We sell low-priced home appliances and want a robot vacuum cleaner with mop for small flats with hard floors.
Buyers want to switch it on and leave it; they won't set up a phone or a base station.

1. Volume is 100,000 a year. This is a cheap product, and cost decides between workable options.
2. It picks up dust, hair and crumbs from hard, level floors, and wipes a strip at least 150 mm wide with a damp cloth in the same pass.
3. In room corners it must reach dirt at least 20 mm beyond its rigid body.
4. It must pass under furniture with 85 mm of clear height. The rigid body is at most 310 mm across. Mass is at most 1.1 kg.
5. It travels at 0.15 m/s or more. When furniture or a wall blocks it, it must find another way without help.
6. The rating plate will say 3.7 V, 3 W. One charge must last 90 minutes.
7. It recharges overnight (8 hours) from an ordinary 5 V USB outlet, and must not drive off while the lead is in.
8. It holds 50 g of dust, in at least 125 ml. The owner empties the dust, and takes out the filter and cloth for washing, without tools.
9. The owner can change the battery with an ordinary cross-head screwdriver.
10. Hair, fringes or a cable will jam it sooner or later. A stalled motor must be switched off within 5 seconds.

## Design

**What the brief comes down to**

The energy budget is the tightest limit: 3 W at 3.7 V is 0.81 A for everything. The hard load case is a blocked robot, because it must free itself without stalling its motor. Each extra motor, switch or sensor also counts against a cheap product.

**Decisions**

1. **One swivelling drive turret steers by slipping.** Two driven wheels sit on one axle in a turret that can turn endlessly about an upright shaft. The same shaft drives the axle through bevel gears. While the tyres grip, they hold the turret straight and the wheels roll. When the robot is blocked, they slip and the shaft swings the turret to a new heading.
   - Two separately driven wheels would steer better. They need two motors, two reductions, a bumper with switches and a controller, and the brief asks for no planned path.
   - A motor inside the turret would need sliding contacts. It doesn't fit either: the wheels leave 24 mm between them, and a 130-size motor is 25 mm long without its shaft. Turned crosswise, it meets the axle.

2. **The tyres must let go before the motor stalls.** About 42% of the weight, 3.8 N, rests on the turret (estimate). At a friction of about 0.55 its tyres pull with 2 N, or 1 N each. The torque T that the shaft passes down to the turret pushes each wheel with T × (15/9) / (2 × 9.5 mm), and twists the turret with T / 29 mm at each wheel. On one wheel the two add up, and reach 1 N at T = 8 mN·m, or at 10 if the turret's thrust washer resists with as much as 7. The shaft can give 58 mN·m at stall, so the wheels slip first.

3. **The reduction is 44.6:1 in flat stages.** The motor turns at 8,000 rpm under load. Three spur stages of module 0.5 (12:34, 12:34, 12:40) give 26.8:1, and the 9:15 bevel pair gives the rest. The 19 mm wheels turn at 179 rpm, which is 0.18 m/s.
   - The motor's 0.8 mN·m × 26.8 × 0.9³ gives 15.6 mN·m at the shaft.
   - Pulling 0.55 N (estimate) at 9.5 mm radius takes 5.2 mN·m at the axle, or 3.1 at the shaft. Two brushes at 3 mN·m each, halved by their belts, take another 3. With friction in belts and bearings I budget 14 mN·m, to be tested. That leaves little in hand. Only the share that goes down to the turret counts against the 8 mN·m at which the tyres slip: the 3.1, and the friction of axle and bevel gears. That they don't slip on a free floor must be tested too.

4. **The drive motor also turns the side brushes.** The output gear meshes with an equal gear, so the two shafts turn opposite ways and both brushes sweep inward. Round rubber belts run from them to the brush spindles, 85 and 65 mm away, at 2:1. A belt slips if its brush jams; a gear train would pass the jam back to the motor.

5. **A plain suction slot replaces a rotating roller.** Drive and fan motors take 0.38 and 0.43 A, which is the whole 3 W. A roller motor at only 0.2 A would bring the total to 1.01 A × 3.7 V = 3.7 W. The slot is 65 mm wide and narrows to a throat of 46 mm. At an estimated 1.9 l/s, air moves at 3.7 m/s in the slot (520 mm²) and 7 m/s in the throat (280 mm²). A flexible lip, 78 mm long, trails behind the slot and stops dirt that the air has missed.

6. **The bin steps over the fan.** Air rises through the bin, passes a filter and drops into a 68 mm impeller below. With the fan ahead of the bin, all the dust would pass through the impeller. Bin and filter lift out together. Foam rings, squeezed from 3 to 2 mm, seal the bin to duct and fan. Over the fan the heights are: scroll from 17 mm, bin from 45 to 66, top of lid 73.

7. **The cloth floats.** It measures 168 × 75 mm. Tapes sewn beside both long hems rise 1.5 mm to three hook pads, so both edges are towed and the cloth lies on the floor by its own weight. Pressing it down would wipe harder, but would take grip from the drive.

8. **The rear wheels have no springs.** They stand 153 mm apart, and the drive wheels only 29 mm, so the robot stands almost on three points. Each rear wheel runs on a 2 mm steel pin that snaps into the base.

9. **One 18650 cell of 1.8 Ah lies beside the cloth** behind a hatch with one cross-head screw. Its lead ends in a plug. At 3.7 V it feeds both motors without a converter.

10. **One small board stands above the gearbox**, with switch, charging socket and lamp facing up. Each motor has its own cut-off, which acts within 3 s above 0.7 A and stays off until the robot is switched off. The socket's break contact stops the motors while the lead is in. Plugged leads run to cell, drive motor and fan motor; none crosses the swivel.

**Making 100,000 a year**

- Base, shell, lid and hatch: injection-moulded ABS. Outer walls are 2 to 2.2 mm on the two large pieces. The exhaust slots and the windows for the hatch's tongues, where the mould's halves shut on each other, lean 3°.
- Gears and pulleys: moulded acetal and PA6, paired so that unlike plastics mesh in the first and third stages and the bevel pair. The second stage is PA6 on PA6 and the reversing pair acetal on acetal; these may wear sooner.
- Gear case and cover: PA6, in which steel shafts run directly.
- Shafts and axle: cold-headed steel, stepped so that each pressed part stops on a shoulder.
- Bin: clear PS. Impeller and brush hubs: PP; the hubs are drilled for their tufts.
- Tyres: moulded natural rubber. Lip: extruded TPE, cut to length.
- Gaskets, filter mesh and cloth: die-cut.
- Bought: motors, cell, belts, pins, plugs, switch, socket, lamp, tufts and screws.

**Putting it together**

1. Snap the rear wheels into the base and clamp the lip behind the slot.
2. Put the upright shaft into the open turret and the turret into the gear case. Add the gears and the cover with its motor, then press on the pulleys while an anvil backs the shaft's foot. Only then lay in the axle and close the turret.
3. Screw the gearbox to the base. Add spindles, belts and spindle caps.
4. Fit the fan, its cover and the gaskets.
5. Fit cell and hatch, then the board and its plugs.
6. Lower the shell and drive six screws from below.
7. Add bin, lid, cloth and brushes.

For service, the lid unclips and the bin lifts out by two lugs. The cloth peels off, and each brush is held by one screw.

**Check against the brief**

| Need | Verdict |
|---|---|
| Switch on and leave | One switch, no phone or base station; not to be left near open stairs until the drop sensors are in |
| 1. Cheap, 100,000 a year | Processes suit the volume; not costed |
| 2. Pick-up | To be tested; coarse grit will probably stay on the floor unless the slot comes closer to it, and how close it can come must be worked out before release |
| 2. Wiped strip, 150 mm | Met: 168 mm |
| 3. Corner reach, 20 mm | Met: 26 mm (brush centre 111 mm from the middle + 55 − 140) |
| 4. Height, 85 mm | Met: 73 mm |
| 4. Body, 310 mm | Met: 280 mm |
| 4. Mass, 1.1 kg | Met on an estimate of 916 g; to be weighed |
| 5. Speed, 0.15 m/s | 0.18 m/s at 3.7 V, but not shown for a whole charge: with 0.8 mN·m running and 3 at stall, the motor gives less than 0.15 m/s below about 3.3 V. The cell's voltage after 90 minutes must be worked out, and the reduction changed if it is lower |
| 5. Frees itself | Wheels slip at 8 to 10 of 58 mN·m; to be tested on real floors |
| 6. 3.7 V, 3 W | Not shown: the two motors alone take 0.81 A × 3.7 V = 3.0 W, which leaves nothing for the board and the drop sensors. One motor must take less; to be measured with the drop sensors in |
| 6. 90 minutes | Met on paper: 1.8 Ah / 0.81 A = 133 minutes. A cell of 1.2 Ah would save a little money and weight, but miss by a minute: 1.2 / 0.81 = 89 minutes, with no reserve for ageing |
| 7. Overnight charge | 1.8 Ah / 0.3 A = 6 h, plus the slow finish; to be tested |
| 7. No driving on the lead | Met by the break contact |
| 8. Dust, 50 g and 125 ml | Met: about 150 ml below the top of the riser, of which 50 g takes 125 at the brief's 0.4 g/ml; light fluff fills it before 50 g |
| 8. No tools | Met for bin, filter and cloth |
| 9. Battery change | Met: one screw and one plug |
| 10. Stall cut-off, 5 s | 3 s by design; to be tested |

**Weak spots I accept, all but the first**

- Safety at stairs is missed: nothing senses a drop, so stairs must be blocked off. If the owner forgets, the robot can fall on someone, so drop sensors must stop the drive motor before a wheel goes over the edge; they add cost, and their current must be found within the 3 W. The turret can also drive the robot backward, so sensors at the front alone won't do. I still have to work out how many it takes and where, how far the robot runs on from 0.18 m/s, and how it gets away from the edge.
- Brush hubs and turret hang 2.5 and 2 mm above the floor, so thresholds and carpets are out.
- Along a straight wall the brushes end 1.5 mm short of the body's side.
- The cloth wipes with only about 0.3 N when damp.
- The thin axle overhangs its bearings; nobody may stand on the robot.
- The base is thicker where screw towers and brush housings join its rounded edge, and may show slight sink marks.

I have yet to put the drop sensors into the model that follows, and I won't release it until they are in.

design.py (build123d, millimetres) builds the pieces and their assembly, and ends with product, the parts list, where each made piece names the folder of its shop programs. Its other words: bodies: what moves as one, the first standing still; joins: how the copies of a body hold; joints: a tree, each at 0 in the pose drawn; after: joints that move first; holds_by: the pair that keeps a setting, or hand, or load; flexible: thin and springy; stops: copies that meet at the end of a range; couples: gears, screws, belts and cables; rolls: how it runs on the floor; cables: drawn only; order: each copy with the way it comes from, and how far; show: about six seconds of the product at work; comes_out: pulls right out; along: threaded on before the wire is fixed; in_place: wound, tied or threaded where it sits; limbs: a latch, tab or flap that bends as part of its piece; yearly: how many are made in a year; spec: the ratings, loads, sizes and flows of such a product; turn: leaves its place by turning; drives: what moves each axis; tools: tool points with their payload. Part 1 of 3:

FILE: design.py
"""Bump-and-go robot vacuum cleaner with two side brushes and a mop cloth. The front is toward -y."""
from math import acos, atan, atan2, cos, degrees, hypot, pi, radians, sin, sqrt, tan

from build123d import *


def polar(r, angle, centre=(0, 0)):
    return centre[0] + r * cos(radians(angle)), centre[1] + r * sin(radians(angle))


def shifted(places, by):
    return [(x + by[0], y + by[1]) for x, y in places]


# Mouldings and screws
WALL, THIN, RIB = 2, 1.5, 1.2
DRAFT, CORE_DRAFT, LEAD_IN, ROOT_R = 1, 0.6, 0.3, 0.5
SHUT_DRAFT, CORNER_R = 3, 0.8  # sides along which the mould's halves shut; inside corners between walls
GAP, MOUTH_R = 0.3, 0.6  # round hatch and covers; blend at the mouths of the underside's openings
BIG_D, BIG_L, BIG_PILOT, BIG_HOLE, BIG_BOSS = 2.9, 9.5, 2.3, 3.2, 6  # tapping screws of rim, gearbox and fan
SMALL_D, SMALL_L, SMALL_PILOT, SMALL_HOLE, SMALL_BOSS, SMALL_SEAT = 2.2, 6.5, 1.75, 2.5, 4.8, 4.8  # of hatch, brushes and small covers
TINY_D, TINY_L, TINY_PILOT, TINY_HOLE, TINY_BOSS, TINY_SEAT = 1.7, 10, 1.35, 1.9, 4.2, 3.6  # of the turret
SHAFT_D, STEP_D, MAIN_D, COLLAR_D, STEP_CONE = 2, 2.5, 3, 3.5, 0.25  # steps of the steel shafts; the cone at each step seats in a hub's lead-in
RUN_PLAY, SEAT_PLAY, GRIP_PRESS = 0.1, 0.05, 0.05  # on the diameter, in the bores that run on, locate or grip them
RUN_BORE, SEAT_BORE, PRESS_BORE = SHAFT_D + RUN_PLAY, SHAFT_D + SEAT_PLAY, SHAFT_D - GRIP_PRESS
STEP_BORE, STEP_PRESS_BORE, MAIN_BORE = STEP_D + RUN_PLAY, STEP_D - GRIP_PRESS, MAIN_D + RUN_PLAY
TYRE_STRETCH, FILTER_STRETCH = 0.03, 0.02  # over their seats
BEAD_H, BEAD_W = 0.7, 2  # the ring on each rim that keeps its tyre on
PIN_L, PIN_NECK = 12, 1.9  # gear pins; neck of the slots that the wheel pins snap into

# Body
BODY_R, HEIGHT = 140, 73
SKIN, SHOULDER, SEAM, SHELL_DRAFT = 2.2, 14, 22, 2
UNDER = 6  # floor clearance
FLOOR, BELOW = UNDER + WALL, UNDER - 1  # what opens on the rounded edge is cut from below the underside
BASE_R, BASE_EDGE = 137.5, 12
RIM_R, RECESS_D = 128, 7
RIM_SCREWS = [polar(RIM_R, 60 * k) for k in range(6)]
BASE_TOP, TOWER_TOP = 25, 55  # rim of the base, and the towers of its screws
RIB_X, RIB_Y, RIB_H = (-62, 44), (-20, 0, 20), 4  # floor ribs
WIRE_D, WIRE_X, FORK_Y = 1.1, 54, (-50, -10, 25)  # 26 AWG leads, and the forks that hold the fan's

# Turret
TURRET, TURRET_ANGLE = (0, -86), -8
WELL_R, DRIVE_D, DRIVE_W, DRIVE_X = 21, 19, 5, 14.5
WELL_WALL, WELL_TOP, DRIVE_RIM = 1.8, 23, 14
AXLE_Z, AXLE_L = DRIVE_D / 2, 33
BLOCK_W, BLOCK_R, EAR_W, EAR_Y, BLOCK_UNDER = 20, 17.8, 22, 12, 2
TURRET_SCREW, TURRET_POCKET, TURRET_POCKET_Y = (7.3, 8.2), (7.5, 3), 9
TURRET_SCREWS = [(s * TURRET_SCREW[0], s * TURRET_SCREW[1]) for s in (1, -1)]
TURRET_PEGS, PEG_D = [(-x, y) for x, y in TURRET_SCREWS], 1.6
TURRET_SCREW_Z = BLOCK_UNDER + 1.6
DISC_R, DISC_Z, WASHER_D, WASHER_T = 19, 20, 12, 1
NECK_D, NECK_TOP, NECK_GAP, SLEEVE_TOP = 6.4, 26.6, 0.4, 31.6  # the neck swivels on the steel shaft, and stands free in a socket under the case's sleeve
COLLAR_PLAY, CROWN_PLAY = 0.15, 0.2  # the axle's end play at the turret's split, with room for the walls' draft and the crown gear's swelling
AXLE_STOPS = (THIN - BLOCK_W / 2 + COLLAR_PLAY, BLOCK_W / 2 - THIN - CROWN_PLAY)  # the axle's collar and the crown gear's hub, between the turret's walls

# Gear train, 44.6 to 1, in the turret's plan coordinates
MODULE, PRESSURE, SHIFT, BACKLASH = 0.5, 20, 0.3, 0.06
PINION_T, CLUSTER_T, OUTPUT_T = 12, 34, 40
FACE, PINION_L, CLUSTER_H = 3, 6, 6.5
BEVEL_T, CROWN_T, BEVEL_FACE = 9, 15, 2.4  # the greased bevel pair: about 10 MPa at the teeth's roots when running, and 40 at stall
BEVEL_MODULE, BEVEL_PRESSURE, BEVEL_SHIFT, BEVEL_BACKLASH = 0.75, 25, 0.2, 0.1
BEVEL_BACK, BEVEL_TOP, CROWN_SEAT, CROWN_BACK, BEVEL_HUB_D = 6.5, 8, 1.4, 5.7, 5  # from the point where axle and upright shaft cross
SHROUD_D, SHROUD_T = 8.4, 1  # the disc behind the bevel pinion's teeth, clear of the crown gear
OUTPUT, REVERSER = (0, 0), (-19.75, 0)
STAGE_ANGLES = (-60, 0, -90)
SECOND = polar(MODULE * (PINION_T + OUTPUT_T) / 2, STAGE_ANGLES[0])
FIRST = polar(MODULE * (PINION_T + CLUSTER_T) / 2, STAGE_ANGLES[1], SECOND)
MOTOR = polar(MODULE * (PINION_T + CLUSTER_T) / 2, STAGE_ANGLES[2], FIRST)
FIRST_Z, SECOND_Z, OUTPUT_Z = 26.7, 30, 33.3
END_PLAY = 0.1
SHAFT_FOOT, SHAFT_TOP = 13.3, 45
PINION_SEAT, GEAR_SEAT = AXLE_Z + BEVEL_TOP, SLEEVE_TOP + 2 * END_PLAY  # shoulders of the upright shafts
CASE_X, CASE_Y, CASE_CORNER = (-33, 41), (-34, 16), 5  # gear case
CASE_FLOOR, CASE_TOP = WELL_TOP + WALL, 36.8
COVER_TOP = CASE_TOP + THIN
CASE_SCREWS = [(x, y) for x in (CASE_X[0] + 3.5, CASE_X[1] - 3.5) for y in (CASE_Y[0] + 3.5, CASE_Y[1] - 3.5)]
CASE_EARS = [(CASE_X[0] - 5, -8), (CASE_X[1] + 5, -24), (CASE_X[1] + 5, 8)]
MOTOR_D, MOTOR_FLATS, MOTOR_L, MOTOR_SHAFT = 20, 15, 25, 9.5  # 130-size motor
MOTOR_NOSE_D, MOTOR_NOSE, MOTOR_TAIL_D, MOTOR_TAIL, TAB_X = 6, 1.6, 10, 2, 4
MOTOR_Z, CRADLE_TOP, CLAMP_SPAN, CLAMP_FOOT = 36.3, 45, 16.5, 44

# Side brushes
BRUSH_X, BRUSH_Y, BRUSH_ANGLES = 83.5, -73, (7, 15)
BRUSHES = [(BRUSH_X, BRUSH_Y), (-BRUSH_X, BRUSH_Y)]
RING_R, HUB_R, HUB_DOME_R = 24, 15, 10.3
RING_ROOF, HUB_UNDER, HUB_FACE, HUB_TOP = 14, 2.5, 4, 12.5
TUFTS, TUFT_R, TUFT_D, TUFT_FAN = 6, 55, 3, 4
FILAMENT_D = 0.45
TUFT_Z, TUFT_DROOP, TUFT_DEPTH, TUFT_PRESS = 6.6, 24, 5, 0.1  # free tufts droop through the floor, which bends them up
HEX_AF, HEX_Z, HUB_SCREW_Z = 5, (5.6, 10.8), 4.4
JOURNAL_D, BUSH_BORE, BUSH_D, BUSH_Z = 6.4, 6.6, 10, (11, 17)  # greased; the moulded bush bears 0.3 N at 150 rpm
BELT_Z, BELT_D, PULLEY_R, SPINDLE_R, PULLEY_W, PULLEY_L = 42.5, 1.5, 6.5, 13, 3.6, 5.6  # 2 to 1 round belts
PULLEY_SEAT = BELT_Z - PULLEY_L / 2
CAP_SPAN, CAP_FOOT, CAP_Z = 20, 21.5, 46

# Rear wheels
REAR_X, REAR_Y, REAR_D, REAR_W = 76.5, 65.5, 28, 8
REAR_WELL, REAR_PIN = (14.5, 31), 22
REAR_RIM, REAR_HUB_L, REAR_BORE, DOME_Z, DOME_R = 23, 13.2, 2.2, 11, 18.8
REAR_WHEELS = [(REAR_X, REAR_Y), (-REAR_X, REAR_Y)]

# Slot, lip, cloth and grille
SLOT = (65, -46, -52, -55)  # width, and y of its rear edge, its front corners and its arch
THROAT = (46, -46.4, -51.4, -53)  # the duct narrows from the slot to this, so that the air speeds up as it rises
DUCT_TOP, GASKET_W, GASKET_T = 21, 3, 3
LIP_L, LIP_T, LIP_Y = 78, 1.5, -40.5
LIP_FLANGE, LIP_EDGE, LIP_CLEAR, LIP_SQUEEZE = 4.2, 0.8, 0.6, 0.2  # the blade still clears the floor when the robot has settled on its tyres
STRIP_Y, STRIP_Z, STRIP_PITCH = -33.5, 14, 30
STRIP_SCREWS = [(k * STRIP_PITCH, STRIP_Y) for k in (-1, 0, 1)]
CLOTH_L, CLOTH_W, CLOTH_Y, HEM, STITCH, THREAD = 168, 75, 3.5, 6, 3.4, 0.3
CLOTH_T, HEM_PROUD = 2, 0.1  # the thread stands out of the pile
PATCH, PATCH_PITCH, PATCH_SEAT, HOOK_T, LOOP_T, LOOP_SEAM = 32, 58, 0.3, 1.7, 1.1, 5  # hook pads and loop tapes
PATCHES = [(k * PATCH_PITCH, CLOTH_Y) for k in (-1, 0, 1)]
HOOK_Z = UNDER + PATCH_SEAT - HOOK_T
VENTS, VENT_W, VENT_PITCH, VENT_Y, VENT_TOP = 4, 6.7, 10.9, 125, 13.2

# Battery bay
HATCH_X, HATCH_W, HATCH_L, HATCH_T = -103, 32, 80, 1.8
TAB_W, TAB_END, HATCH_SCREW_Y, GRIP, GRIP_Y = 11.5, 50.5, 45, (5.6, 16), 30.5
TAB_FLOOR, TAB_TOP = 7.8, 9.3
TONGUE_X, TONGUE_W, TONGUE_L, TONGUE_Z, LEDGE = 8, 6, 2.5, (FLOOR + 0.1, FLOOR + 1.6), 2
CELL_D, CELL_L, CELL_Z, SADDLE_Y, BAY_ROOF = 18.6, 68, 18.5, 18, 29  # protected 18650 cell
CELL_SIDE, CELL_PAD, LEAD_Y = -3.5, (10, 28, 2), 28  # the cell lies to one side, on foam, and its lead and plug lie beside it
SOCKET_AT, SOCKET, SOCKET_TOP, LEAD_WINDOW = (HATCH_X + 9.4, -8), (6.4, 9.6, 12), 36, (5, 8.2)  # in the bay's roof

# Fan, in its own plan coordinates, but its outlet in the body's
FAN = (0, 66)
FAN_MOTOR_D, FAN_MOTOR_L, FAN_MOTOR_Z, FAN_SHAFT, FAN_TAB = 24.4, 18.5, 30, 10, (9, 3)  # 310-size motor
FAN_MOTOR_SCREWS, FACE_SCREW_D, FACE_SCREW_L, FACE_THREAD = [(0, 8.5), (0, -8.5)], 2, 4, 3  # two M2 holes in its face, 17 apart
IMPELLER_R, SPLIT_R, BLADES, BLADE_R, BLADE_SWEEP = 34, 27, 16, 22, 22
IMPELLER_Z, IMPELLER_TOP, IMPELLER_HUB = 20, 33.3, (33, 40)
SCROLL_Z, SCROLL_TOP, SCROLL_R, SCROLL_ANGLES = 17, 34.5, (36.5, 50), (110, 370)
OUTLET_W, OUTLET_Y, OUTLET_R = 44, 120, 133.6
FAN_SCREWS, FAN_SCREW_L, FAN_FOOT = [(-38, 26), (-40, -28), (45, -31), (43, 43)], 25, 18.5
INLET_R, INLET_DOME_R, INLET_TOP = 22, 27.5, 43
SEAL_R, SEAL_TOP, SEAL_GAP = SPLIT_R + 1, 36.3, 0.6  # the impeller's collar runs in a groove of the cover, so that little air returns to the inlet

# Top of the shell, bin and lid
POCKET_W, POCKET_Y, POCKET_DRAFT = 122, (-61, 16, 104), 1.5  # front, step and rear
POCKET_FLOOR, POCKET_SHELF, LID_SEAT = 23, 44.5, 68.5
STEP_R = (4, 3.2)  # the pocket's step is round at its foot and its brow
SCOOP_X, SCOOP_Y, SCOOP_W, SCOOP_FLOOR, LUG_X = 83, 34, 28, 50.5, 66  # a finger passes beside each lug of the bin, and hooks under it
NOTCH_W, NOTCH_Y, NOTCH_FLOOR = 36, 106.5, 58  # open to the rear: a finger reaches under the lid's edge
BIN_PLAY, BIN_SHELF, BIN_TOP, WEIR_TOP, BIN_LIFT = 0.6, 45, 66, 44, 55
FILTER_R, FILTER_H, KERB_H, MESH_T = 30, 6, 3, 0.5
MESH_Z = FILTER_H - THIN - MESH_T
LID_W, LID_R, LID_CORNER, LID_FRONT, LID_GAP, LID_LIFT = 176, 116, 15, -68, 0.5, 80
LID_UNDER = HEIGHT - WALL
CLIP_Y, CLIP_W, CLIP_T, CLIP_BARB, CLIP_BEND = (-45, 60), 6, 1.4, 0.6, 3.5  # four spring legs hold the lid; strain 0.75 % as a barb passes
CATCH_X, CATCH_Z, CATCH_SLOT = LID_W / 2 + LID_GAP + 0.2, 56, (3.4, 9)
CLIPS = [Rot(0, 0, turn) * Pos(0, side * y) for turn, side in ((0, 1), (180, -1)) for y in CLIP_Y]
PANEL, PANEL_Z, PANEL_GAP = (62, 22), 70, 0.6

# Board, in the turret's plan coordinates
BOARD_X, BOARD_Y, BOARD_Z, BOARD_T = (-38, 38), (-14, 20.5), 56, 1.6
BOARD_TOP = BOARD_Z + BOARD_T
BOARD_SCREWS, BOARD_HOLE = [(28, -10), (-10, 11.5), (-10, -10.5)], 2.5  # all outside the belts' loops
SWITCH_AT, JACK_AT, LAMP_AT = (0, 0), (-20, 0), (17, 0)
SWITCH_BEZEL, SWITCH_PINS, ROCKER_Z, ROCKER_TILT = (15, 10), 5, 69.5, 12
JACK_BODY, JACK_PINS, LAMP_PINS, LAMP_Z = (6, 9), [(0, k * 3.2) for k in (1, -1, 0)], 2.54, 65.5
PH_PITCH, PH_DEPTH, PH_HEIGHT, PH_MOUTH, PH_OUT = 2, 7.6, 4.8, 6.25, 9.2  # JST PH side-entry headers; mouth and plug's back from the pins
HEADER_X = BOARD_X[1] - PH_MOUTH
DRIVE_HEADER, FAN_HEADER, CELL_HEADER = (HEADER_X, -1), (HEADER_X, 11), (-HEADER_X, 0)

CUT = Mode.SUBTRACT
ORIGIN = [(0, 0)]
ON_FACE = (Align.CENTER, Align.CENTER, Align.MIN)


# ---- Sketches and features that the pieces share

def lean(height, draft=DRAFT):
    return abs(height) * tan(radians(draft))


def outline(*corners):
    """A closed outline through corners (u, v) or (u, v, fillet radius)."""
    with BuildSketch() as sketch:
        Polygon(*[corner[:2] for corner in corners], align=None)
        for u, v, *radius in corners:
            if radius:
                fillet(sketch.vertices().sort_by_distance((u, v, 0))[0], radius[0])
    return sketch.sketch


def panel(xs, ys, radius=0, grow=0):
    """A rectangle between two x and two y, grown all round."""
    corner = (radius + grow,) if radius else ()
    x0, x1, y0, y1 = min(xs) - grow, max(xs) + grow, min(ys) - grow, max(ys) + grow
    return outline((x0, y0, *corner), (x1, y0, *corner), (x1, y1, *corner), (x0, y1, *corner))


def pad(width, length, radius=0, grow=0):
    return panel((-width / 2, width / 2), (-length / 2, length / 2), radius, grow)


def oval(length, width, rotation=0):
    with BuildSketch() as sketch:
        SlotOverall(length, width, rotation=rotation)
    return sketch.sketch


def place(solid, places, mode):
    with Locations(*places):
        add(solid, mode=mode)


def turned(corners, places=ORIGIN, mode=Mode.ADD):
    """Revolves a section (r, z) about an upright axis at each place."""
    place(revolve(Plane.XZ * outline(*corners), Axis.Z, mode=Mode.PRIVATE), places, mode)


def drafted(sketch, z0, z1, places=ORIGIN, mode=Mode.ADD, draft=DRAFT, blend=0):
    """Extrudes an outline from z0, where it has its size, to z1; it narrows on the way, and blend rounds its far edge."""
    solid = extrude(sketch, abs(z1 - z0), dir=(0, 0, 1), taper=draft, mode=Mode.PRIVATE)
    if blend:
        solid = solid.fillet(blend, solid.faces().sort_by(Axis.Z)[-1].edges())
    place(Pos(0, 0, z0) * (solid if z1 > z0 else solid.mirror(Plane.XY)), places, mode)


def straight(sketch, z0, z1, places=ORIGIN, mode=Mode.ADD):
    drafted(sketch, z0, z1, places, mode, 0)


def funnel(lower, z0, upper, z1, mode=Mode.ADD):
    loft([Pos(0, 0, z0) * lower, Pos(0, 0, z1) * upper], ruled=True, mode=mode)


def post(places, root, tip, d, draft=DRAFT, mode=Mode.ADD):
    """A round boss, d across at its tip."""
    turned([(0, root), (d / 2 + lean(tip - root, draft), root), (d / 2, tip), (0, tip)], places, mode)


def bore(places, mouth, end, d, draft=0, lead=LEAD_IN):
    """A hole, d across behind the lead-in at its mouth."""
    way = 1 if end > mouth else -1
    start = [(d / 2 + lead, mouth), (d / 2, mouth + way * lead)] if lead else [(d / 2, mouth)]
    turned([(0, mouth), *start, (d / 2 - lean(end - mouth, draft), end), (0, end)], places, CUT)


def pilot_hole(places, mouth, end, d):
    """A cored hole in which a tapping screw forms its thread."""
    bore(places, mouth, end, d, CORE_DRAFT)


def blend_roots(part, level, radius=ROOT_R):
    """Rounds the inside corner all round the foot of each rib, boss and wall that stands on the faces at this level."""
    faces = part.faces()
    floors = faces.filter_by(Plane.XY).filter_by(lambda face: abs(face.center().Z - level) < 0.01)
    side = {edge: floor.normal_at().Z for floor in floors for edge in floor.edges()}
    feet = {edge for wall in faces for edge in wall.edges() if (wall.center().Z - level) * side.get(edge, 0) > 0.1 and abs(wall.normal_at(edge @ 0.5).Z) < 0.5}
    fillet([edge for floor in floors for loop in floor.wires() if feet.issuperset(loop.edges()) for edge in loop.edges()], radius)


def blend_mouths(part, places, reach, radius=MOUTH_R):
    """Rounds the edges of the underside's openings about these places, as far as reach along x and y."""
    faces = part.faces()
    underside = {edge for face in faces if abs(face.bounding_box().min.Z - UNDER) < 0.01 and face.normal_at().Z < -0.3 for edge in face.edges()}
    walls = {edge for face in faces if abs(face.normal_at().Z) < 0.7 and face.geom_type != GeomType.TORUS for edge in face.edges()}
    near = lambda p: any(abs(p.X - x) < reach[0] and abs(p.Y - y) < reach[1] for x, y in places)
    fillet([edge for edge in part.edges() if edge in underside and edge in walls and all(near(edge @ t) for t in (0, 0.5, 1))], radius)


def blend_corners(part, where=lambda point: True, radius=CORNER_R):
    """Rounds the sharp inside corners between walls, or those of them whose middles lie where it says."""
    sides = {}
    for face in part.faces():
        for edge in face.edges().filter_by(lambda edge: edge.length > 0 and where(edge @ 0.5)):
            normal = face.normal_at(edge @ 0.5)
            sides.setdefault(edge, []).append((normal, normal.cross(edge % 0.5)))
    fillet([edge for edge, pair in sides.items() if pair[0][1].dot(pair[-1][0]) > 0.3], radius)


def snap_slot(depth, mouth):
    """Section of the slot that a 2 mm pin snaps into; the pin's centre is the origin, and the mouth lies toward +v."""
    with BuildSketch() as sketch:
        Circle(SHAFT_D / 2)
        neck = PIN_NECK / 2
        add(outline((-neck, 0), (neck, 0), (neck, 1), (mouth / 2, depth), (-mouth / 2, depth), (-neck, 1)))
    return sketch.sketch


def teeth(count, shift, addendum=1.0, module=MODULE, pressure=PRESSURE, backlash=BACKLASH, cone=0):
    """Involute teeth; one points along +x. With cone, the pitch angle of a bevel gear: its section in the plane of the pitch circle."""
    pitch_r = module * count / 2 / cos(cone)
    base_r, tip_r, root_r = pitch_r * cos(radians(pressure)), pitch_r + module * (addendum + shift), pitch_r - module * (1.25 - shift)
    thick = module * (pi / 2 + 2 * shift * tan(radians(pressure))) - backlash
    involute = lambda r: tan(angle := acos(min(base_r / r, 1))) - angle
    half = lambda r: degrees(thick / (2 * pitch_r) + involute(pitch_r) - involute(r)) / cos(cone)
    in_plane = lambda r: module * count / 2 / tan(cone) * tan(cone + atan((r / pitch_r - 1) * tan(cone))) if cone else r
    start_r = max(base_r, root_r)
    flank, foot = (start_r, (start_r + tip_r) / 2, tip_r), half(start_r) * (start_r / root_r if cone else 1)
    step = 360 / count
    with BuildLine() as tooth:
        for side in (-1, 1):
            ThreePointArc(*[polar(in_plane(r), side * half(r)) for r in flank])
            if start_r > root_r:
                Line(polar(in_plane(root_r), side * foot), polar(in_plane(start_r), side * half(start_r)))
        ThreePointArc(*[polar(in_plane(tip_r), side * half(tip_r)) for side in (-1, 0, 1)])
        ThreePointArc(*[polar(in_plane(root_r), a) for a in (foot, step / 2, step - foot)])
    with BuildSketch() as sketch:
        make_face([edge.rotate(Axis.Z, k * step) for k in range(count) for edge in tooth.edges()])
    return sketch.sketch


def bevel_teeth(count, mate, shift, addendum, back):
    """A straight bevel gear without its hub. The apex is the origin, and its back is flat at z = back."""
    cone, length, pitch_z = atan2(count, mate), BEVEL_MODULE * hypot(count, mate) / 2, BEVEL_MODULE * mate / 2
    at_toe = lambda rise: ((length - BEVEL_FACE) * sin(cone) + rise * cos(cone), (length - BEVEL_FACE) * cos(cone) - rise * sin(cone))
    outer_r = BEVEL_MODULE * (count / 2 + (addendum + shift) * cos(cone))
    section = teeth(count, shift, addendum, BEVEL_MODULE, BEVEL_PRESSURE, BEVEL_BACKLASH, cone)
    small, large = (scale(section, z / pitch_z, about=(0, 0, 0), mode=Mode.PRIVATE) for z in (1, back + 1))
    dish, front = at_toe(-1.1 * BEVEL_MODULE), at_toe(BEVEL_MODULE)
    with BuildPart() as gear:
        funnel(small, 1, large, back + 1)
        turned([(0, dish[1]), dish, front, (outer_r, front[1]), (outer_r, back), (0, back)], mode=Mode.INTERSECT)
    return gear.part


def belt_groove(radius, z):
    """Corners of a pulley's rim from below to above, with a round-bottomed 60 degree groove for the belt."""
    rim, mouth = radius + BELT_D / 3, (BELT_D + BELT_D / 3) * tan(radians(30))
    return [(rim, z - PULLEY_W / 2), (rim, z - mouth), (radius - BELT_D, z, BELT_D / 2), (rim, z + mouth), (rim, z + PULLEY_W / 2)]


def duct_outline(sizes, grow=0):
    width, rear, corner, front = sizes
    rise = corner - front
    radius = (width ** 2 / 4 + rise ** 2) / (2 * rise)
    with BuildSketch() as sketch:
        add(panel((-width / 2, width / 2), (front - 1, rear), grow=grow))
        with Locations((0, front + radius)):
            Circle(radius + grow, mode=Mode.INTERSECT)
        fillet(sketch.vertices(), 1.5 + grow)
    return sketch.sketch


def tab_outline(grow=0):
    half, end = TAB_W / 2 + grow, TAB_END + grow
    return outline((-half, HATCH_L / 2 - 1 - grow), (half, HATCH_L / 2 - 1 - grow), (half, end, 4 + grow), (-half, end, 4 + grow))


def saddle(z0, z1, width, across=0):
    """Two cross ribs that cradle the cell, about the bay's centre."""
    with BuildPart() as ribs:
        drafted(pad(width, 1.4), z0, z1, [(across, SADDLE_Y), (across, -SADDLE_Y)])
        with Locations((CELL_SIDE, 0, CELL_Z)):
            Cylinder(CELL_D / 2 + 0.15, HATCH_L, rotation=(90, 0, 0), mode=CUT)
    return ribs.part


def vent_slots():
    with BuildPart() as slots:
        for k in range(VENTS):
            x = (k - (VENTS - 1) / 2) * VENT_PITCH
            drafted(panel((x - VENT_W / 2, x + VENT_W / 2), (VENT_Y, BODY_R), 0.8, lean(FLOOR - BELOW, SHUT_DRAFT)), BELOW, VENT_TOP, draft=SHUT_DRAFT)
    return slots.part


def tongue_windows():
    """What the steel from below takes out of the bay's front wall, so that the hatch's tongues pass."""
    with BuildPart() as windows:
        drafted(panel((-TONGUE_W / 2, TONGUE_W / 2), (-HATCH_L / 2 - GAP + 0.3, -HATCH_L / 2 + 4), grow=0.3), UNDER + 1, FLOOR + 2.8,
                [(HATCH_X + s * TONGUE_X, 0) for s in (1, -1)], draft=SHUT_DRAFT)
    return windows.part


# ---- Base and what sits in its underside

def dish_section(inset, top):
    radius = BASE_R - inset
    return [(0, UNDER + inset), (radius - lean(BASE_TOP - UNDER - inset), UNDER + inset, BASE_EDGE - inset), (radius + lean(top - BASE_TOP), top), (0, top)]


def make_base():
    root, bay = UNDER + WALL / 2, [(HATCH_X, 0)]
    rings = [Pos(x, y) * Rot(0, 0, degrees(atan2(-y, -x))) for x, y in BRUSHES]  # each faces the body's centre
    dish = [Rot(0, 0, 30)]  # its section lies between two rim screws, where the rounded edge is plain
    with BuildPart() as bay_walls:
        straight(pad(HATCH_W, HATCH_L, 1, GAP + THIN), root, FLOOR + HATCH_T)
        drafted(pad(HATCH_W - 2 * LEDGE, HATCH_L - 2 * LEDGE, 1, 1.8), FLOOR, BAY_ROOF + 1.8)
        blend_corners(bay_walls)
        straight(tab_outline(GAP + THIN), root, TAB_TOP + 1.7)
    with BuildPart() as edge_features:  # these stand on the rounded edge
        post(RIM_SCREWS, root, TOWER_TOP + 1.2, RECESS_D + 2.2, CORE_DRAFT)
        turned([(0, root), (RING_R + 1.9, root), (RING_R + 1.7, RING_ROOF + WALL, 1), (0, RING_ROOF + WALL)], rings)
        drafted(panel((-OUTLET_W / 2, OUTLET_W / 2), (OUTLET_Y, BODY_R + 5), 2, THIN), root, SCROLL_Z)
        drafted(panel((-OUTLET_W / 2, OUTLET_W / 2), (OUTLET_Y, BODY_R + 10), 2, -0.4), SCROLL_Z, root - 1, mode=CUT)
        turned(dish_section(0.4, HEIGHT), dish, Mode.INTERSECT)
    with BuildPart() as base:
        turned(dish_section(0, BASE_TOP), dish)
        chamfer(base.edges().sort_by(Axis.Z)[-1], 0.5)
        turned(dish_section(WALL, BASE_TOP + 1), dish, CUT)
        add(edge_features.part)
        blend_corners(base, lambda p: p.Z < SCROLL_Z - 0.1, ROOT_R)  # not where the scroll seats
        # floor ribs and lead forks
        drafted(pad(RIB_X[1] - RIB_X[0], RIB), FLOOR, FLOOR + RIB_H - 0.5, [(sum(RIB_X) / 2, y) for y in RIB_Y])
        drafted(pad(RIB, RIB_Y[-1] - RIB_Y[0] + 8), FLOOR, FLOOR + RIB_H, [(x, 0) for x in RIB_X])
        post([(WIRE_X + s * 2.7, y) for y in FORK_Y for s in (1, -1)], FLOOR, FLOOR + 5, 2.4)
        # rim screw recesses
        bore(RIM_SCREWS, BELOW, TOWER_TOP - WALL, RECESS_D, CORE_DRAFT, 0)
        blend_mouths(base, RIM_SCREWS, (RECESS_D, RECESS_D), ROOT_R)
        bore(RIM_SCREWS, TOWER_TOP + 1.2, TOWER_TOP, BIG_BOSS + 0.3)
        bore(RIM_SCREWS, TOWER_TOP, TOWER_TOP - WALL, BIG_HOLE, lead=0)
        # turret well and gearbox posts
        post([TURRET], FLOOR, WELL_TOP, 2 * (WELL_R + WELL_WALL) - 0.4, CORE_DRAFT)
        bore([TURRET], UNDER, WELL_TOP, 2 * WELL_R + 0.3, CORE_DRAFT, 0.5)
        post(shifted(CASE_EARS, TURRET), FLOOR, WELL_TOP, BIG_BOSS, CORE_DRAFT)
        pilot_hole(shifted(CASE_EARS, TURRET), WELL_TOP, FLOOR, BIG_PILOT)
        # brush recesses with their bushes and cap bosses
        bore(rings, BELOW, RING_ROOF, 2 * (RING_R + lean(UNDER - BELOW)), DRAFT, 0)
        on_mouth = lambda p: p.Z < RING_ROOF - 1 and abs(hypot(abs(p.X) - BRUSH_X, p.Y - BRUSH_Y) - RING_R) < 0.2
        fillet(base.edges().filter_by(lambda edge: all(on_mouth(edge @ t) for t in (0, 0.5, 1))), 0.4)  # blunts the edge where a recess runs out
        post(BRUSHES, RING_ROOF, BUSH_Z[0], BUSH_D)
        post(BRUSHES, RING_ROOF + WALL, BUSH_Z[1], BUSH_D)
        bore(BRUSHES, BUSH_Z[1], BUSH_Z[0], BUSH_BORE)
        cap_bosses = [(x, y + s * CAP_SPAN) for x, y in BRUSHES for s in (1, -1)]
        post(cap_bosses, RING_ROOF + WALL, CAP_FOOT, SMALL_BOSS)
        pilot_hole(cap_bosses, CAP_FOOT, CAP_FOOT - 6, SMALL_PILOT)
        # rear wheel domes with snap slots for the pins
        for grow, mode in ((WALL, Mode.ADD), (0, CUT)):
            with BuildPart(mode=Mode.PRIVATE) as dome:
                drafted(pad(*REAR_WELL, 2.5, grow), root if grow else BELOW, DOME_Z + DOME_R + 5)
                with Locations((0, 0, DOME_Z)):
                    Sphere(DOME_R + grow, rotation=(0, 90, 90), mode=Mode.INTERSECT)
                if grow:
                    drafted(pad(REAR_PIN + 4.4, 6, 1), root, REAR_D / 2 + 3)
                else:
                    fillet(dome.edges().filter_by(lambda edge: min((edge @ t).Z for t in (0, 1)) > DOME_Z), CORNER_R)
            place(dome.part, REAR_WHEELS, mode)
        blend_mouths(base, REAR_WHEELS, REAR_WELL)
        with BuildPart(mode=Mode.PRIVATE) as pin_slot:
            extrude(Plane((0, 0, REAR_D / 2), (0, -1, 0), (1, 0, 0)) * snap_slot(REAR_D / 2 - UNDER + 1, 3), REAR_PIN, both=True)
            drafted(pad(REAR_PIN + 0.7, 8), UNDER - 2, REAR_D, mode=Mode.INTERSECT)
        place(pin_slot.part, REAR_WHEELS, CUT)
        # suction duct, slit for the lip and bosses of its clamp strip
        funnel(duct_outline(SLOT, WALL), root, duct_outline(THROAT, GASKET_W), DUCT_TOP)
        funnel(duct_outline(SLOT), UNDER, duct_outline(THROAT), DUCT_TOP, CUT)
        blend_mouths(base, [(0, SLOT[2])], (SLOT[0] / 2 + 1, 7))
        straight(pad(LIP_L, LIP_T, grow=0.2), UNDER, FLOOR, [(0, LIP_Y)], CUT)
        post(STRIP_SCREWS, FLOOR, STRIP_Z, SMALL_BOSS)
        pilot_hole(STRIP_SCREWS, STRIP_Z, FLOOR, SMALL_PILOT)
        straight(pad(PATCH, PATCH, 2, GAP), UNDER, UNDER + PATCH_SEAT, PATCHES, CUT)  # seats of the hook pads
        # battery bay
        place(bay_walls.part, bay, Mode.ADD)
        post([(HATCH_X, HATCH_SCREW_Y)], TAB_TOP, TAB_TOP + 7.5, SMALL_BOSS)
        straight(pad(HATCH_W, HATCH_L, 1, GAP), BELOW, UNDER + HATCH_T, bay, CUT)
        drafted(pad(HATCH_W - 2 * LEDGE, HATCH_L - 2 * LEDGE, 1), UNDER + HATCH_T, BAY_ROOF, bay, CUT)
        drafted(tab_outline(GAP), UNDER, TAB_TOP, bay, CUT)
        pilot_hole([(HATCH_X, HATCH_SCREW_Y)], TAB_TOP, TAB_TOP + 6, SMALL_PILOT)
        place(saddle(BAY_ROOF + 0.5, CELL_Z + 2, HATCH_W - 2 * LEDGE + 1), bay, Mode.ADD)
        drafted(pad(1.5, 4.6), BAY_ROOF + 0.5, CELL_Z - 3, [(HATCH_X + CELL_SIDE, s * (CELL_L / 2 + 2.8)) for s in (1, -1)])
        drafted(pad(*SOCKET[:2], 0, 1.6), BAY_ROOF + 1, SOCKET_TOP + THIN, [SOCKET_AT])
        drafted(pad(*SOCKET[:2], 0, 0.25), BAY_ROOF, SOCKET_TOP, [SOCKET_AT], CUT)
        straight(pad(*LEAD_WINDOW, 0.5), SOCKET_TOP, SOCKET_TOP + THIN, [SOCKET_AT], CUT)
        add(tongue_windows(), mode=CUT)
        straight(panel((-TONGUE_W / 2 - 0.3, TONGUE_W / 2 + 0.3), (-HATCH_L / 2 - 4, -HATCH_L / 2)), FLOOR, FLOOR + 3,
                 [(HATCH_X + s * TONGUE_X, 0) for s in (1, -1)], CUT)
        # fan posts and exhaust grille
        post(shifted(FAN_SCREWS, FAN), FLOOR, FAN_FOOT, BIG_BOSS, CORE_DRAFT)
        pilot_hole(shifted(FAN_SCREWS, FAN), FAN_FOOT, FLOOR, BIG_PILOT)
        add(vent_slots(), mode=CUT)
        for level in (FLOOR, RING_ROOF, RING_ROOF + WALL, BAY_ROOF):
            blend_roots(base, level)
    return base.part


def make_hatch():
    top = UNDER + HATCH_T
    tongues = [(s * TONGUE_X, -HATCH_L / 2) for s in (1, -1)]
    with BuildPart() as hatch:
        straight(pad(HATCH_W, HATCH_L, 1), UNDER, top)
        drafted(tab_outline(), UNDER, TAB_TOP)
        straight(tab_outline(-1.2) & panel((-TAB_W, TAB_W), (HATCH_L / 2 + 1, TAB_END)), UNDER, TAB_FLOOR, mode=CUT)
        bore([(0, HATCH_SCREW_Y)], TAB_FLOOR, TAB_TOP, SMALL_HOLE, lead=0)
        straight(oval(GRIP[1], GRIP[0], 90), UNDER, UNDER + 0.7, [(0, GRIP_Y)], CUT)
        straight(panel((-TONGUE_W / 2, TONGUE_W / 2), (0, 3)), top, TONGUE_Z[1], tongues)
        straight(outline((-TONGUE_W / 2, 0), (-TONGUE_W / 2, -TONGUE_L, 1), (TONGUE_W / 2, -TONGUE_L, 1), (TONGUE_W / 2, 0)), *TONGUE_Z, tongues)
        add(saddle(top, top + 4.5, 17, CELL_SIDE))
    return hatch.part


def make_cell_pad():
    with BuildPart() as cushion:
        straight(pad(*CELL_PAD[:2], 2), 0, CELL_PAD[2])
    return cushion.part


def make_lip():
    with BuildPart() as lip:
        front, rear = -LIP_T / 2, LIP_T / 2
        section = outline((front, LIP_CLEAR, 0.3), (front + LIP_EDGE, LIP_CLEAR, 0.3), (rear, UNDER), (rear, FLOOR), (front + LIP_FLANGE, FLOOR),
                          (front + LIP_FLANGE, FLOOR + LIP_T), (front, FLOOR + LIP_T))
        extrude(Plane.YZ * section, LIP_L / 2, both=True)
    return lip.part


def make_clamp_strip():
    """Its rear wall stands on the base; its front wall squeezes the lip's flange on the base, behind the slit, and leaves the blade free."""
    xs, ys = (-LIP_L / 2, LIP_L / 2), (LIP_Y + LIP_T / 2 + GAP, STRIP_Y + 5)
    with BuildPart() as strip:
        drafted(panel(xs, ys, 2.6), STRIP_Z + THIN, FLOOR)
        drafted(panel(xs, ys, 2.6, -THIN), FLOOR, STRIP_Z, mode=CUT, blend=CORNER_R)
        straight(panel(xs, (LIP_Y, LIP_Y - LIP_T / 2 + LIP_FLANGE), grow=GAP), FLOOR, FLOOR + LIP_T - LIP_SQUEEZE, mode=CUT)
        bore(STRIP_SCREWS, STRIP_Z + THIN, STRIP_Z, SMALL_HOLE, lead=0)
    return strip.part


def make_cloth():
    with BuildPart() as cloth:
        straight(pad(CLOTH_L, CLOTH_W, 0.5), 0, CLOTH_T)
    return cloth.part


def make_hem():
    """The overlock stitch: slanted loops round the cloth's edge, tied by a needle line on each face."""
    needle = (CLOTH_L - 2 * HEM, CLOTH_W - 2 * HEM)
    with BuildSketch() as stitches:
        for side in range(4):
            along, across = needle[side % 2], needle[1 - side % 2]
            count = round(along / STITCH)
            loops = [((k / count - 0.5) * along + 1.2, 120) for k in range(1, count)] + [(along / 2, 90), (along / 2, 45)]
            with Locations(*[Rot(0, 0, 90 * side) * Pos(u, across / 2) * Rot(0, 0, slant) for u, slant in loops]):
                Rectangle(2 * HEM, 2 * THREAD, align=(Align.MIN, Align.CENTER))
        add(pad(*needle, grow=1.5 * THREAD))
        add(pad(*needle, grow=-THREAD), mode=CUT)
        add(pad(CLOTH_L, CLOTH_W, 0.5, THREAD), mode=Mode.INTERSECT)
    with BuildPart() as hem:
        straight(stitches.sketch, -HEM_PROUD, CLOTH_T + HEM_PROUD)
        straight(pad(CLOTH_L, CLOTH_W, 0.5), THREAD - HEM_PROUD, CLOTH_T + HEM_PROUD - THREAD, mode=CUT)
    return hem.part


def make_hook_pad():
    with BuildPart() as patch:
        straight(pad(PATCH, PATCH, 2), 0, HOOK_T)
    return patch.part


def make_loop_pad():
    """A tape across the cloth's back, sewn down beside both long hems only. Its middle rises 1.5 to the hook pad,
    so the cloth is towed by both edges and lies on the floor by its own weight, free to rise."""
    end = CLOTH_W / 2 - HEM - 2 * THREAD
    half = [(PATCH / 2, HOOK_Z - LOOP_T), (end - LOOP_SEAM, CLOTH_T), (end, CLOTH_T)]
    under = [*[(-y, z) for y, z in reversed(half)], *half]
    with BuildPart() as tape:
        extrude(Plane.YZ * outline(*under, *[(y, z + LOOP_T) for y, z in reversed(under)]), PATCH / 2, both=True)
    return tape.part


# ---- Wheels

def bead(radius):
    return [(radius, BEAD_W / 2), (radius + BEAD_H, 0, 0.6), (radius, -BEAD_W / 2)]


def wheel(rim_d, width, hub_d, hub_l, bore_d):
    rim, hub = rim_d / 2, hub_d / 2
    half = [(bore_d / 2, hub_l / 2 - LEAD_IN), (bore_d / 2 + LEAD_IN, hub_l / 2), (hub, hub_l / 2), (hub + 0.1, 0.8, 0.4), (rim - 1.4, 0.8, 0.4),
            (rim - 1.3, width / 2), (rim - LEAD_IN, width / 2), (rim - lean(width / 2), width / 2 - LEAD_IN)]
    with BuildPart() as part:
        turned([*half, *bead(rim), *[(r, -z, *blend) for r, z, *blend in reversed(half)]])
    return part.part


def tyre(outer_d, rim_d, width, shoulder):
    inner = (1 - TYRE_STRETCH) * rim_d / 2
    with BuildPart() as part:
        turned([(inner, -width / 2), (outer_d / 2, -width / 2, shoulder), (outer_d / 2, width / 2, shoulder), (inner, width / 2), *bead(inner)])
    return part.part


def make_drive_wheel():
    return wheel(DRIVE_RIM, DRIVE_W, 4.6, DRIVE_W, PRESS_BORE)


def make_drive_tyre():
    return tyre(DRIVE_D, DRIVE_RIM, DRIVE_W, 1.8)


def make_rear_wheel():
    return wheel(REAR_RIM, REAR_W, 4.6, REAR_HUB_L, REAR_BORE)


def make_rear_tyre():
    return tyre(REAR_D, REAR_RIM, REAR_W, 1.2)


# ---- Turret

def block_outline(grow=0, ears=True):
    side, ear = BLOCK_W / 2 + grow, EAR_W / 2 + grow
    flank = [(ear, -BLOCK_R - 1), (ear, 0.5 - EAR_Y), (side, 2 - EAR_Y, 1.5), (side, EAR_Y - 2, 1.5), (ear, EAR_Y - 0.5), (ear, BLOCK_R + 1)] if ears else [(side, -BLOCK_R), (side, BLOCK_R)]
    with BuildSketch() as sketch:
        add(outline(*flank, *[(-x, -y, *blend) for x, y, *blend in flank]))
        Circle(BLOCK_R + grow, mode=Mode.INTERSECT)
    return sketch.sketch


def axle_bearing():
    with Locations((0, 0, AXLE_Z)):
        Cylinder(STEP_BORE / 2, AXLE_L, rotation=(0, 90, 0), mode=CUT)


def make_turret_carrier():
    disc_top, neck_foot = WELL_TOP - WASHER_T, PINION_SEAT + END_PLAY
    neck_r = NECK_D / 2 - lean(NECK_TOP - disc_top, CORE_DRAFT)
    with BuildPart() as carrier:
        drafted(block_outline(lean(DISC_Z - AXLE_Z)), DISC_Z, AXLE_Z)
        drafted(block_outline(-THIN, ears=False), AXLE_Z, DISC_Z, mode=CUT)
        post(TURRET_SCREWS + TURRET_PEGS, DISC_Z, AXLE_Z, TINY_BOSS)
        blend_corners(carrier, radius=CORNER_R + 0.2)
        turned([(0, DISC_Z), (DISC_R, DISC_Z), (DISC_R, disc_top), (NECK_D / 2, disc_top), (neck_r, NECK_TOP - LEAD_IN), (neck_r - LEAD_IN, NECK_TOP), (0, NECK_TOP)])
        post(ORIGIN, DISC_Z, neck_foot, NECK_D)  # takes the bevel pinion's thrust
        blend_roots(carrier, DISC_Z, CORNER_R)
        pilot_hole(TURRET_SCREWS, AXLE_Z, DISC_Z - 1, TINY_PILOT)
        bore(TURRET_PEGS, AXLE_Z, DISC_Z - 1, PEG_D + 0.2, CORE_DRAFT)
        bore(ORIGIN, neck_foot, NECK_TOP, MAIN_BORE)
        axle_bearing()
    return carrier.part


def make_turret_cover():
    inside = BLOCK_UNDER + RIB
    pockets = [(0, s * TURRET_POCKET_Y) for s in (1, -1)]
    with BuildPart() as cover:
        drafted(block_outline(), AXLE_Z, BLOCK_UNDER)
        drafted(block_outline(-THIN, ears=False), AXLE_Z, inside, mode=CUT)
        post(TURRET_SCREWS, inside, AXLE_Z, TINY_BOSS)
        post(TURRET_PEGS, inside, AXLE_Z, PEG_D + 1.4)
        post(TURRET_SCREWS, inside, TURRET_SCREW_Z + 1.2, TINY_SEAT + 1.6)
        turned([(0, AXLE_Z), (PEG_D / 2, AXLE_Z), (PEG_D / 2, AXLE_Z + 1.7), (PEG_D / 2 - LEAD_IN, AXLE_Z + 2), (0, AXLE_Z + 2)], TURRET_PEGS)
        straight(pad(*TURRET_POCKET, 0.3, 1.1), inside, inside + 1.4, pockets)
        straight(pad(*TURRET_POCKET, 0.3), BLOCK_UNDER, BLOCK_UNDER + 1.4, pockets, CUT)
        bore(TURRET_SCREWS, BLOCK_UNDER, TURRET_SCREW_Z, TINY_SEAT, lead=0)
        bore(TURRET_SCREWS, TURRET_SCREW_Z, AXLE_Z, TINY_HOLE, lead=0)
        axle_bearing()
    return cover.part


def make_thrust_washer():
    with BuildPart() as washer:
        Cylinder(WASHER_D / 2, WASHER_T, align=ON_FACE)
        Cylinder(NECK_D / 2 + 0.15, WASHER_T, align=ON_FACE, mode=CUT)
    return washer.part


def make_crown_gear():
    """Its z is measured along the axle from the swivel axis, which the teeth face."""
    with BuildPart() as crown:
        add(bevel_teeth(CROWN_T, BEVEL_T, -BEVEL_SHIFT, 1, CROWN_BACK))
        for end in (CROWN_SEAT, AXLE_STOPS[1]):
            post(ORIGIN, CROWN_BACK - 1, end, BEVEL_HUB_D)
        bore(ORIGIN, CROWN_SEAT, AXLE_STOPS[1], STEP_PRESS_BORE)
    return crown.part


def make_bevel_pinion():
    """Its z is measured up from the axle."""
    with BuildPart() as pinion:
        add(bevel_teeth(BEVEL_T, CROWN_T, BEVEL_SHIFT, 0.9, BEVEL_BACK))
        post(ORIGIN, BEVEL_BACK, BEVEL_BACK + SHROUD_T, SHROUD_D, 0)
        post(ORIGIN, BEVEL_BACK, BEVEL_TOP, BEVEL_HUB_D)
        bore(ORIGIN, BEVEL_TOP, 0, PRESS_BORE)
    return pinion.part


def shaft(length):
    with BuildPart() as part:
        Cylinder(SHAFT_D / 2, length, align=ON_FACE)
        chamfer(part.edges().filter_by(GeomType.CIRCLE), 0.2)
    return part.part


def shoulder(z, below, above, cone=STEP_CONE):
    """Corners (r, z) of a shaft's step at z, from the diameter below to the one above, with a cone at the root of the thinner part."""
    thin, thick = sorted((below / 2, above / 2))
    corners = list(dict.fromkeys([(thick, z), (thin + cone, z), (thin, z + (cone if below > above else -cone))]))
    return corners if below > above else corners[::-1]


def stepped_shaft(section):
    with BuildPart() as part:
        turned(section)
    return part.part


def shaft_section(foot, foot_d, top, *steps):
    return [(0, foot), (foot_d / 2 - 0.2, foot), (foot_d / 2, foot + 0.2), *[corner for step in steps for corner in step], (SHAFT_D / 2, top - 0.2), (SHAFT_D / 2 - 0.2, top), (0, top)]


# Each wheel, gear and pulley is pressed home on a shoulder, and passes the knurls before its own freely.
WHEEL_SEAT = DRIVE_X - DRIVE_W / 2
AXLE = shaft_section(-AXLE_L / 2, SHAFT_D, AXLE_L / 2, shoulder(-WHEEL_SEAT, SHAFT_D, STEP_D), shoulder(AXLE_STOPS[0], STEP_D, COLLAR_D, 0),
                     shoulder(CROWN_SEAT, COLLAR_D, STEP_D), shoulder(WHEEL_SEAT, STEP_D, SHAFT_D))
UPPER_STEPS = shoulder(GEAR_SEAT, MAIN_D, STEP_D), shoulder(PULLEY_SEAT, STEP_D, SHAFT_D)
OUTPUT_SHAFT = shaft_section(SHAFT_FOOT, SHAFT_D, SHAFT_TOP, shoulder(PINION_SEAT, SHAFT_D, MAIN_D), *UPPER_STEPS)
REVERSER_SHAFT = shaft_section(CASE_FLOOR, MAIN_D, SHAFT_TOP, *UPPER_STEPS)  # its foot stands on the case's floor


def make_axle():
    return stepped_shaft(AXLE)


def make_output_shaft():
    return stepped_shaft(OUTPUT_SHAFT)


def make_reverser_shaft():
    return stepped_shaft(REVERSER_SHAFT)


# ---- Gearbox

def make_pinion():
    with BuildPart() as pinion:
        extrude(teeth(PINION_T, SHIFT), PINION_L)
        bore(ORIGIN, PINION_L, 0, PRESS_BORE)
    return pinion.part


def make_cluster_gear():
    with BuildPart() as gear:
        extrude(teeth(CLUSTER_T, -SHIFT), FACE)
        turned([(4, FACE), (4.1, FACE - 1.2), (6.2, FACE - 1.2), (6.3, FACE)], mode=CUT)
        straight(teeth(PINION_T, SHIFT), FACE, CLUSTER_H)
        bore(ORIGIN, 0, CLUSTER_H, RUN_BORE)
    return gear.part

def make_output_gear():
    foot = GEAR_SEAT - OUTPUT_Z
    with BuildPart() as gear:
        extrude(teeth(OUTPUT_T, -SHIFT), FACE)
        turned([(3, FACE), (3.1, FACE - 1.2), (7.7, FACE - 1.2), (7.8, FACE)], mode=CUT)
        post(ORIGIN, 0, foot, NECK_D)
        bore(ORIGIN, foot, FACE, STEP_PRESS_BORE)
    return gear.part


def make_pulley():
    with BuildPart() as pulley:
        turned([(0, -PULLEY_L / 2), (2.4, -PULLEY_L / 2), (2.4, -PULLEY_W / 2), *belt_groove(PULLEY_R, 0), (2.4, PULLEY_W / 2), (2.4, PULLEY_L / 2), (0, PULLEY_L / 2)])
        for face in (-PULLEY_W / 2, PULLEY_W / 2):
            turned([(2.6, face), (2.7, face / 2), (4.5, face / 2), (4.6, face)], mode=CUT)
        bore(ORIGIN, -PULLEY_L / 2, PULLEY_L / 2, PRESS_BORE)
    return pulley.part


def make_gear_case():
    ears = [(x - (3 if x > 0 else -3), y) for x, y in CASE_EARS]
    socket_d, socket_top = NECK_D + 2 * NECK_GAP, NECK_TOP + NECK_GAP
    with BuildPart() as case:
        drafted(panel(CASE_X, CASE_Y, CASE_CORNER, lean(CASE_TOP - WELL_TOP)), WELL_TOP, CASE_TOP)
        drafted(panel(CASE_X, CASE_Y, CASE_CORNER, -THIN), CASE_TOP, CASE_FLOOR, mode=CUT)
        post(ORIGIN, WELL_TOP, CASE_FLOOR, 2 * (WELL_R + WELL_WALL) - 0.4)
        straight(pad(13, 10, 2), WELL_TOP, CASE_FLOOR, ears)
        drafted(pad(7.4, RIB), CASE_FLOOR, CASE_FLOOR + 5, [(x + (0.7 if x > 0 else -0.7), y + s * 4.2) for x, y in ears for s in (1, -1)], draft=CORE_DRAFT)  # gussets
        bore(CASE_EARS, CASE_FLOOR, WELL_TOP, BIG_HOLE, lead=0)
        turned([(DISC_R + 0.6, WELL_TOP), (DISC_R + 0.6, WELL_TOP - 1.5), (WELL_R - 0.5, WELL_TOP - 1.5), (WELL_R - 0.2, WELL_TOP - 1.2), (WELL_R - 0.2, WELL_TOP)])  # pilot in the well
        post(CASE_SCREWS, CASE_FLOOR, CASE_TOP, SMALL_BOSS + 0.4)
        pilot_hole(CASE_SCREWS, CASE_TOP, CASE_FLOOR + 0.5, SMALL_PILOT)
        post(ORIGIN, CASE_FLOOR, socket_top + THIN, socket_d + 2 * THIN)
        post([OUTPUT, REVERSER], CASE_FLOOR, SLEEVE_TOP, NECK_D)
        bore(ORIGIN, WELL_TOP, socket_top, socket_d, CORE_DRAFT)
        bore(ORIGIN, socket_top, SLEEVE_TOP, MAIN_BORE)
        bore([REVERSER], SLEEVE_TOP, CASE_FLOOR, MAIN_BORE)
        for at, z in ((FIRST, FIRST_Z), (SECOND, SECOND_Z)):
            post([at], CASE_FLOOR, z - END_PLAY, SMALL_BOSS - 0.3)
            bore([at], z - END_PLAY, pin_foot(z), PRESS_BORE)
        bore([SECOND], WELL_TOP, pin_foot(SECOND_Z) - THIN, 2.5, DRAFT, 0)
    return case.part


def pin_foot(gear_z):
    """Each gear pin stands out equally at both ends of its cluster gear."""
    return gear_z - (PIN_L - CLUSTER_H) / 2


def motor_outline(grow=0):
    with BuildSketch() as sketch:
        Circle(MOTOR_D / 2 + grow)
        Rectangle(2 * MOTOR_D, MOTOR_FLATS + 2 * grow, mode=Mode.INTERSECT)
    return sketch.sketch


def make_gear_cover():
    clamp_bosses = [(MOTOR[0] + s * CLAMP_SPAN, MOTOR[1]) for s in (1, -1)]
    hub_seat, pilot = PULLEY_SEAT - 3 * END_PLAY, THIN + SEAT_PLAY + RIB / 2
    with BuildPart() as cover:
        straight(panel(CASE_X, CASE_Y, CASE_CORNER), CASE_TOP, COVER_TOP)
        # pilots in the case; the two gear pins locate the cover beside the motor
        drafted(pad(12, RIB), CASE_TOP, CASE_TOP - 1.5, [(-12, CASE_Y[0] + pilot), (18, CASE_Y[1] - pilot)], blend=LEAD_IN)
        drafted(pad(RIB, 12), CASE_TOP, CASE_TOP - 1.5, [(CASE_X[0] + pilot, -18), (CASE_X[1] - pilot, -5)], blend=LEAD_IN)
        bore(CASE_SCREWS, COVER_TOP, CASE_TOP, SMALL_HOLE, lead=0)
        # motor cradle
        drafted(motor_outline(THIN + 0.3), COVER_TOP, CRADLE_TOP, [MOTOR])
        straight(motor_outline(1.6), CASE_TOP, MOTOR_Z - THIN, [MOTOR])
        for at, z in ((FIRST, FIRST_Z), (SECOND, SECOND_Z)):
            post([at], CASE_TOP, z + CLUSTER_H + 0.2, 5.4)
        post([SECOND], COVER_TOP, pin_foot(SECOND_Z) + PIN_L + 1.5, SMALL_BOSS)
        drafted(motor_outline(0.25), CRADLE_TOP, MOTOR_Z, [MOTOR], CUT)
        bore([MOTOR], MOTOR_Z, MOTOR_Z - THIN, MOTOR_NOSE_D + SEAT_PLAY)
        post(clamp_bosses, COVER_TOP, CLAMP_FOOT, SMALL_BOSS)
        pilot_hole(clamp_bosses, CLAMP_FOOT, CLAMP_FOOT - 6, SMALL_PILOT)
        # seats of pins and shafts
        for at, z in ((FIRST, FIRST_Z), (SECOND, SECOND_Z)):
            bore([at], z + CLUSTER_H + 0.2, pin_foot(z) + PIN_L + 0.3, SEAT_BORE)
        post([OUTPUT, REVERSER], COVER_TOP, hub_seat, 5.4)
        bore([OUTPUT, REVERSER], CASE_TOP, hub_seat, STEP_BORE)
        # board posts, cored from below
        post(BOARD_SCREWS, COVER_TOP, BOARD_Z, 5.4, 2)
        bore(BOARD_SCREWS, CASE_TOP, BOARD_Z - 8, 3.6, DRAFT, 0)
        pilot_hole(BOARD_SCREWS, BOARD_Z, BOARD_Z - 6.5, SMALL_PILOT)
    return cover.part


def bridge(span, width, foot, underside, hole_d):
    """A plate on two hollow legs; each leg takes a screw at its foot and sits over a boss."""
    legs, top = [(span, 0), (-span, 0)], underside + WALL
    leg_d = SMALL_SEAT + 2.6
    end_r = leg_d / 2 + lean(underside - foot + 1, CORE_DRAFT) + 0.5
    with BuildSketch() as plate:
        SlotCenterToCenter(2 * span, 2 * end_r)
        Circle(width / 2)
    with BuildPart() as part:
        straight(plate.sketch, underside, top)
        post(legs, underside, foot - 1, leg_d, CORE_DRAFT)
        bore(legs, top, foot + THIN, SMALL_SEAT + 2 * lean(top - foot, CORE_DRAFT), CORE_DRAFT)
        bore(legs, foot - 1, foot, SMALL_BOSS + 0.25, lead=0.2)
        bore(legs, foot, foot + THIN, SMALL_HOLE, lead=0)
        bore(ORIGIN, underside, top, hole_d)
    return part.part


def make_motor_clamp():
    return bridge(CLAMP_SPAN, MOTOR_FLATS, CLAMP_FOOT, MOTOR_Z + MOTOR_L, MOTOR_TAIL_D + 0.2)


# ---- Side brushes

def make_spindle_cap():
    return bridge(CAP_SPAN, 14, CAP_FOOT, CAP_Z, BUSH_BORE)


def hexagon(across_flats):
    with BuildSketch() as sketch:
        RegularPolygon(across_flats / 2, 6, major_radius=False)
    return sketch.sketch


def make_spindle():
    journal, collar, top = JOURNAL_D / 2, BUSH_Z[1] + END_PLAY, CAP_Z + WALL + 0.5
    below, above = BELT_Z - PULLEY_W / 2, BELT_Z + PULLEY_W / 2
    with BuildPart() as spindle:
        turned([(0, HEX_Z[1]), (journal - LEAD_IN, HEX_Z[1]), (journal, HEX_Z[1] + LEAD_IN), (journal, collar), (4.1, collar), (4.35, below, 0.8),
                *belt_groove(SPINDLE_R, BELT_Z), (SPINDLE_R - 2.4, above), (SPINDLE_R - 2.5, below + 1.8, 0.5), (4.3, below + 1.8, 0.5), (4.2, CAP_Z - 0.3),
                (journal, CAP_Z - 0.3), (journal, top - LEAD_IN), (journal - LEAD_IN, top), (0, top)])
        drafted(hexagon(HEX_AF), HEX_Z[1], HEX_Z[0], draft=CORE_DRAFT)
        bore(ORIGIN, top, HEX_Z[1] + 3, 4.1, CORE_DRAFT, 0)
        pilot_hole(ORIGIN, HEX_Z[0], HEX_Z[1] + 1.3, SMALL_PILOT)
    return spindle.part


def tuft_seats():
    """The mouth of each tuft hole; local x points outward along the hole."""
    return [Rot(0, 0, 360 * k / TUFTS) * Pos(HUB_R, 0, TUFT_Z) * Rot(0, TUFT_DROOP, 0) for k in range(TUFTS)]


def make_brush_hub(drilled=True):
    inside, boss_top = HUB_FACE + THIN, HEX_Z[1] - 0.1
    with BuildPart() as hub:
        turned([(0, HUB_UNDER), (4, HUB_UNDER), (HUB_DOME_R - 1.5, HUB_UNDER + 0.5, 2), (HUB_DOME_R, HUB_FACE), (HUB_R, HUB_FACE, 0.6), (HUB_R + 0.15, HUB_TOP),
                (HUB_R - 1.3, HUB_TOP), (HUB_R - 1.5, inside), (HUB_DOME_R - 0.8, inside), (HUB_DOME_R - 2, inside - 0.8), (4.4, inside - 0.8), (4.3, boss_top), (0, boss_top)])
        drafted(panel((8.6, HUB_R - 0.8), (-2.2, 2.2)), HUB_FACE + 0.5, boss_top + 0.6, [Rot(0, 0, 360 * k / TUFTS) for k in range(TUFTS)], draft=CORE_DRAFT)
        drafted(hexagon(HEX_AF + 0.15), boss_top, HEX_Z[0], mode=CUT, draft=CORE_DRAFT)
        bore(ORIGIN, HUB_UNDER, HUB_SCREW_Z, SMALL_SEAT, lead=0)
        bore(ORIGIN, HUB_SCREW_Z, HEX_Z[0], SMALL_HOLE, lead=0)
        if drilled:
            radius = TUFT_D / 2
            hole = revolve(outline((2, 0), (2, radius), (-TUFT_DEPTH, radius), (-TUFT_DEPTH - radius / tan(radians(59)), 0)), Axis.X, mode=Mode.PRIVATE)
            place(hole, tuft_seats(), CUT)
    return hub.part
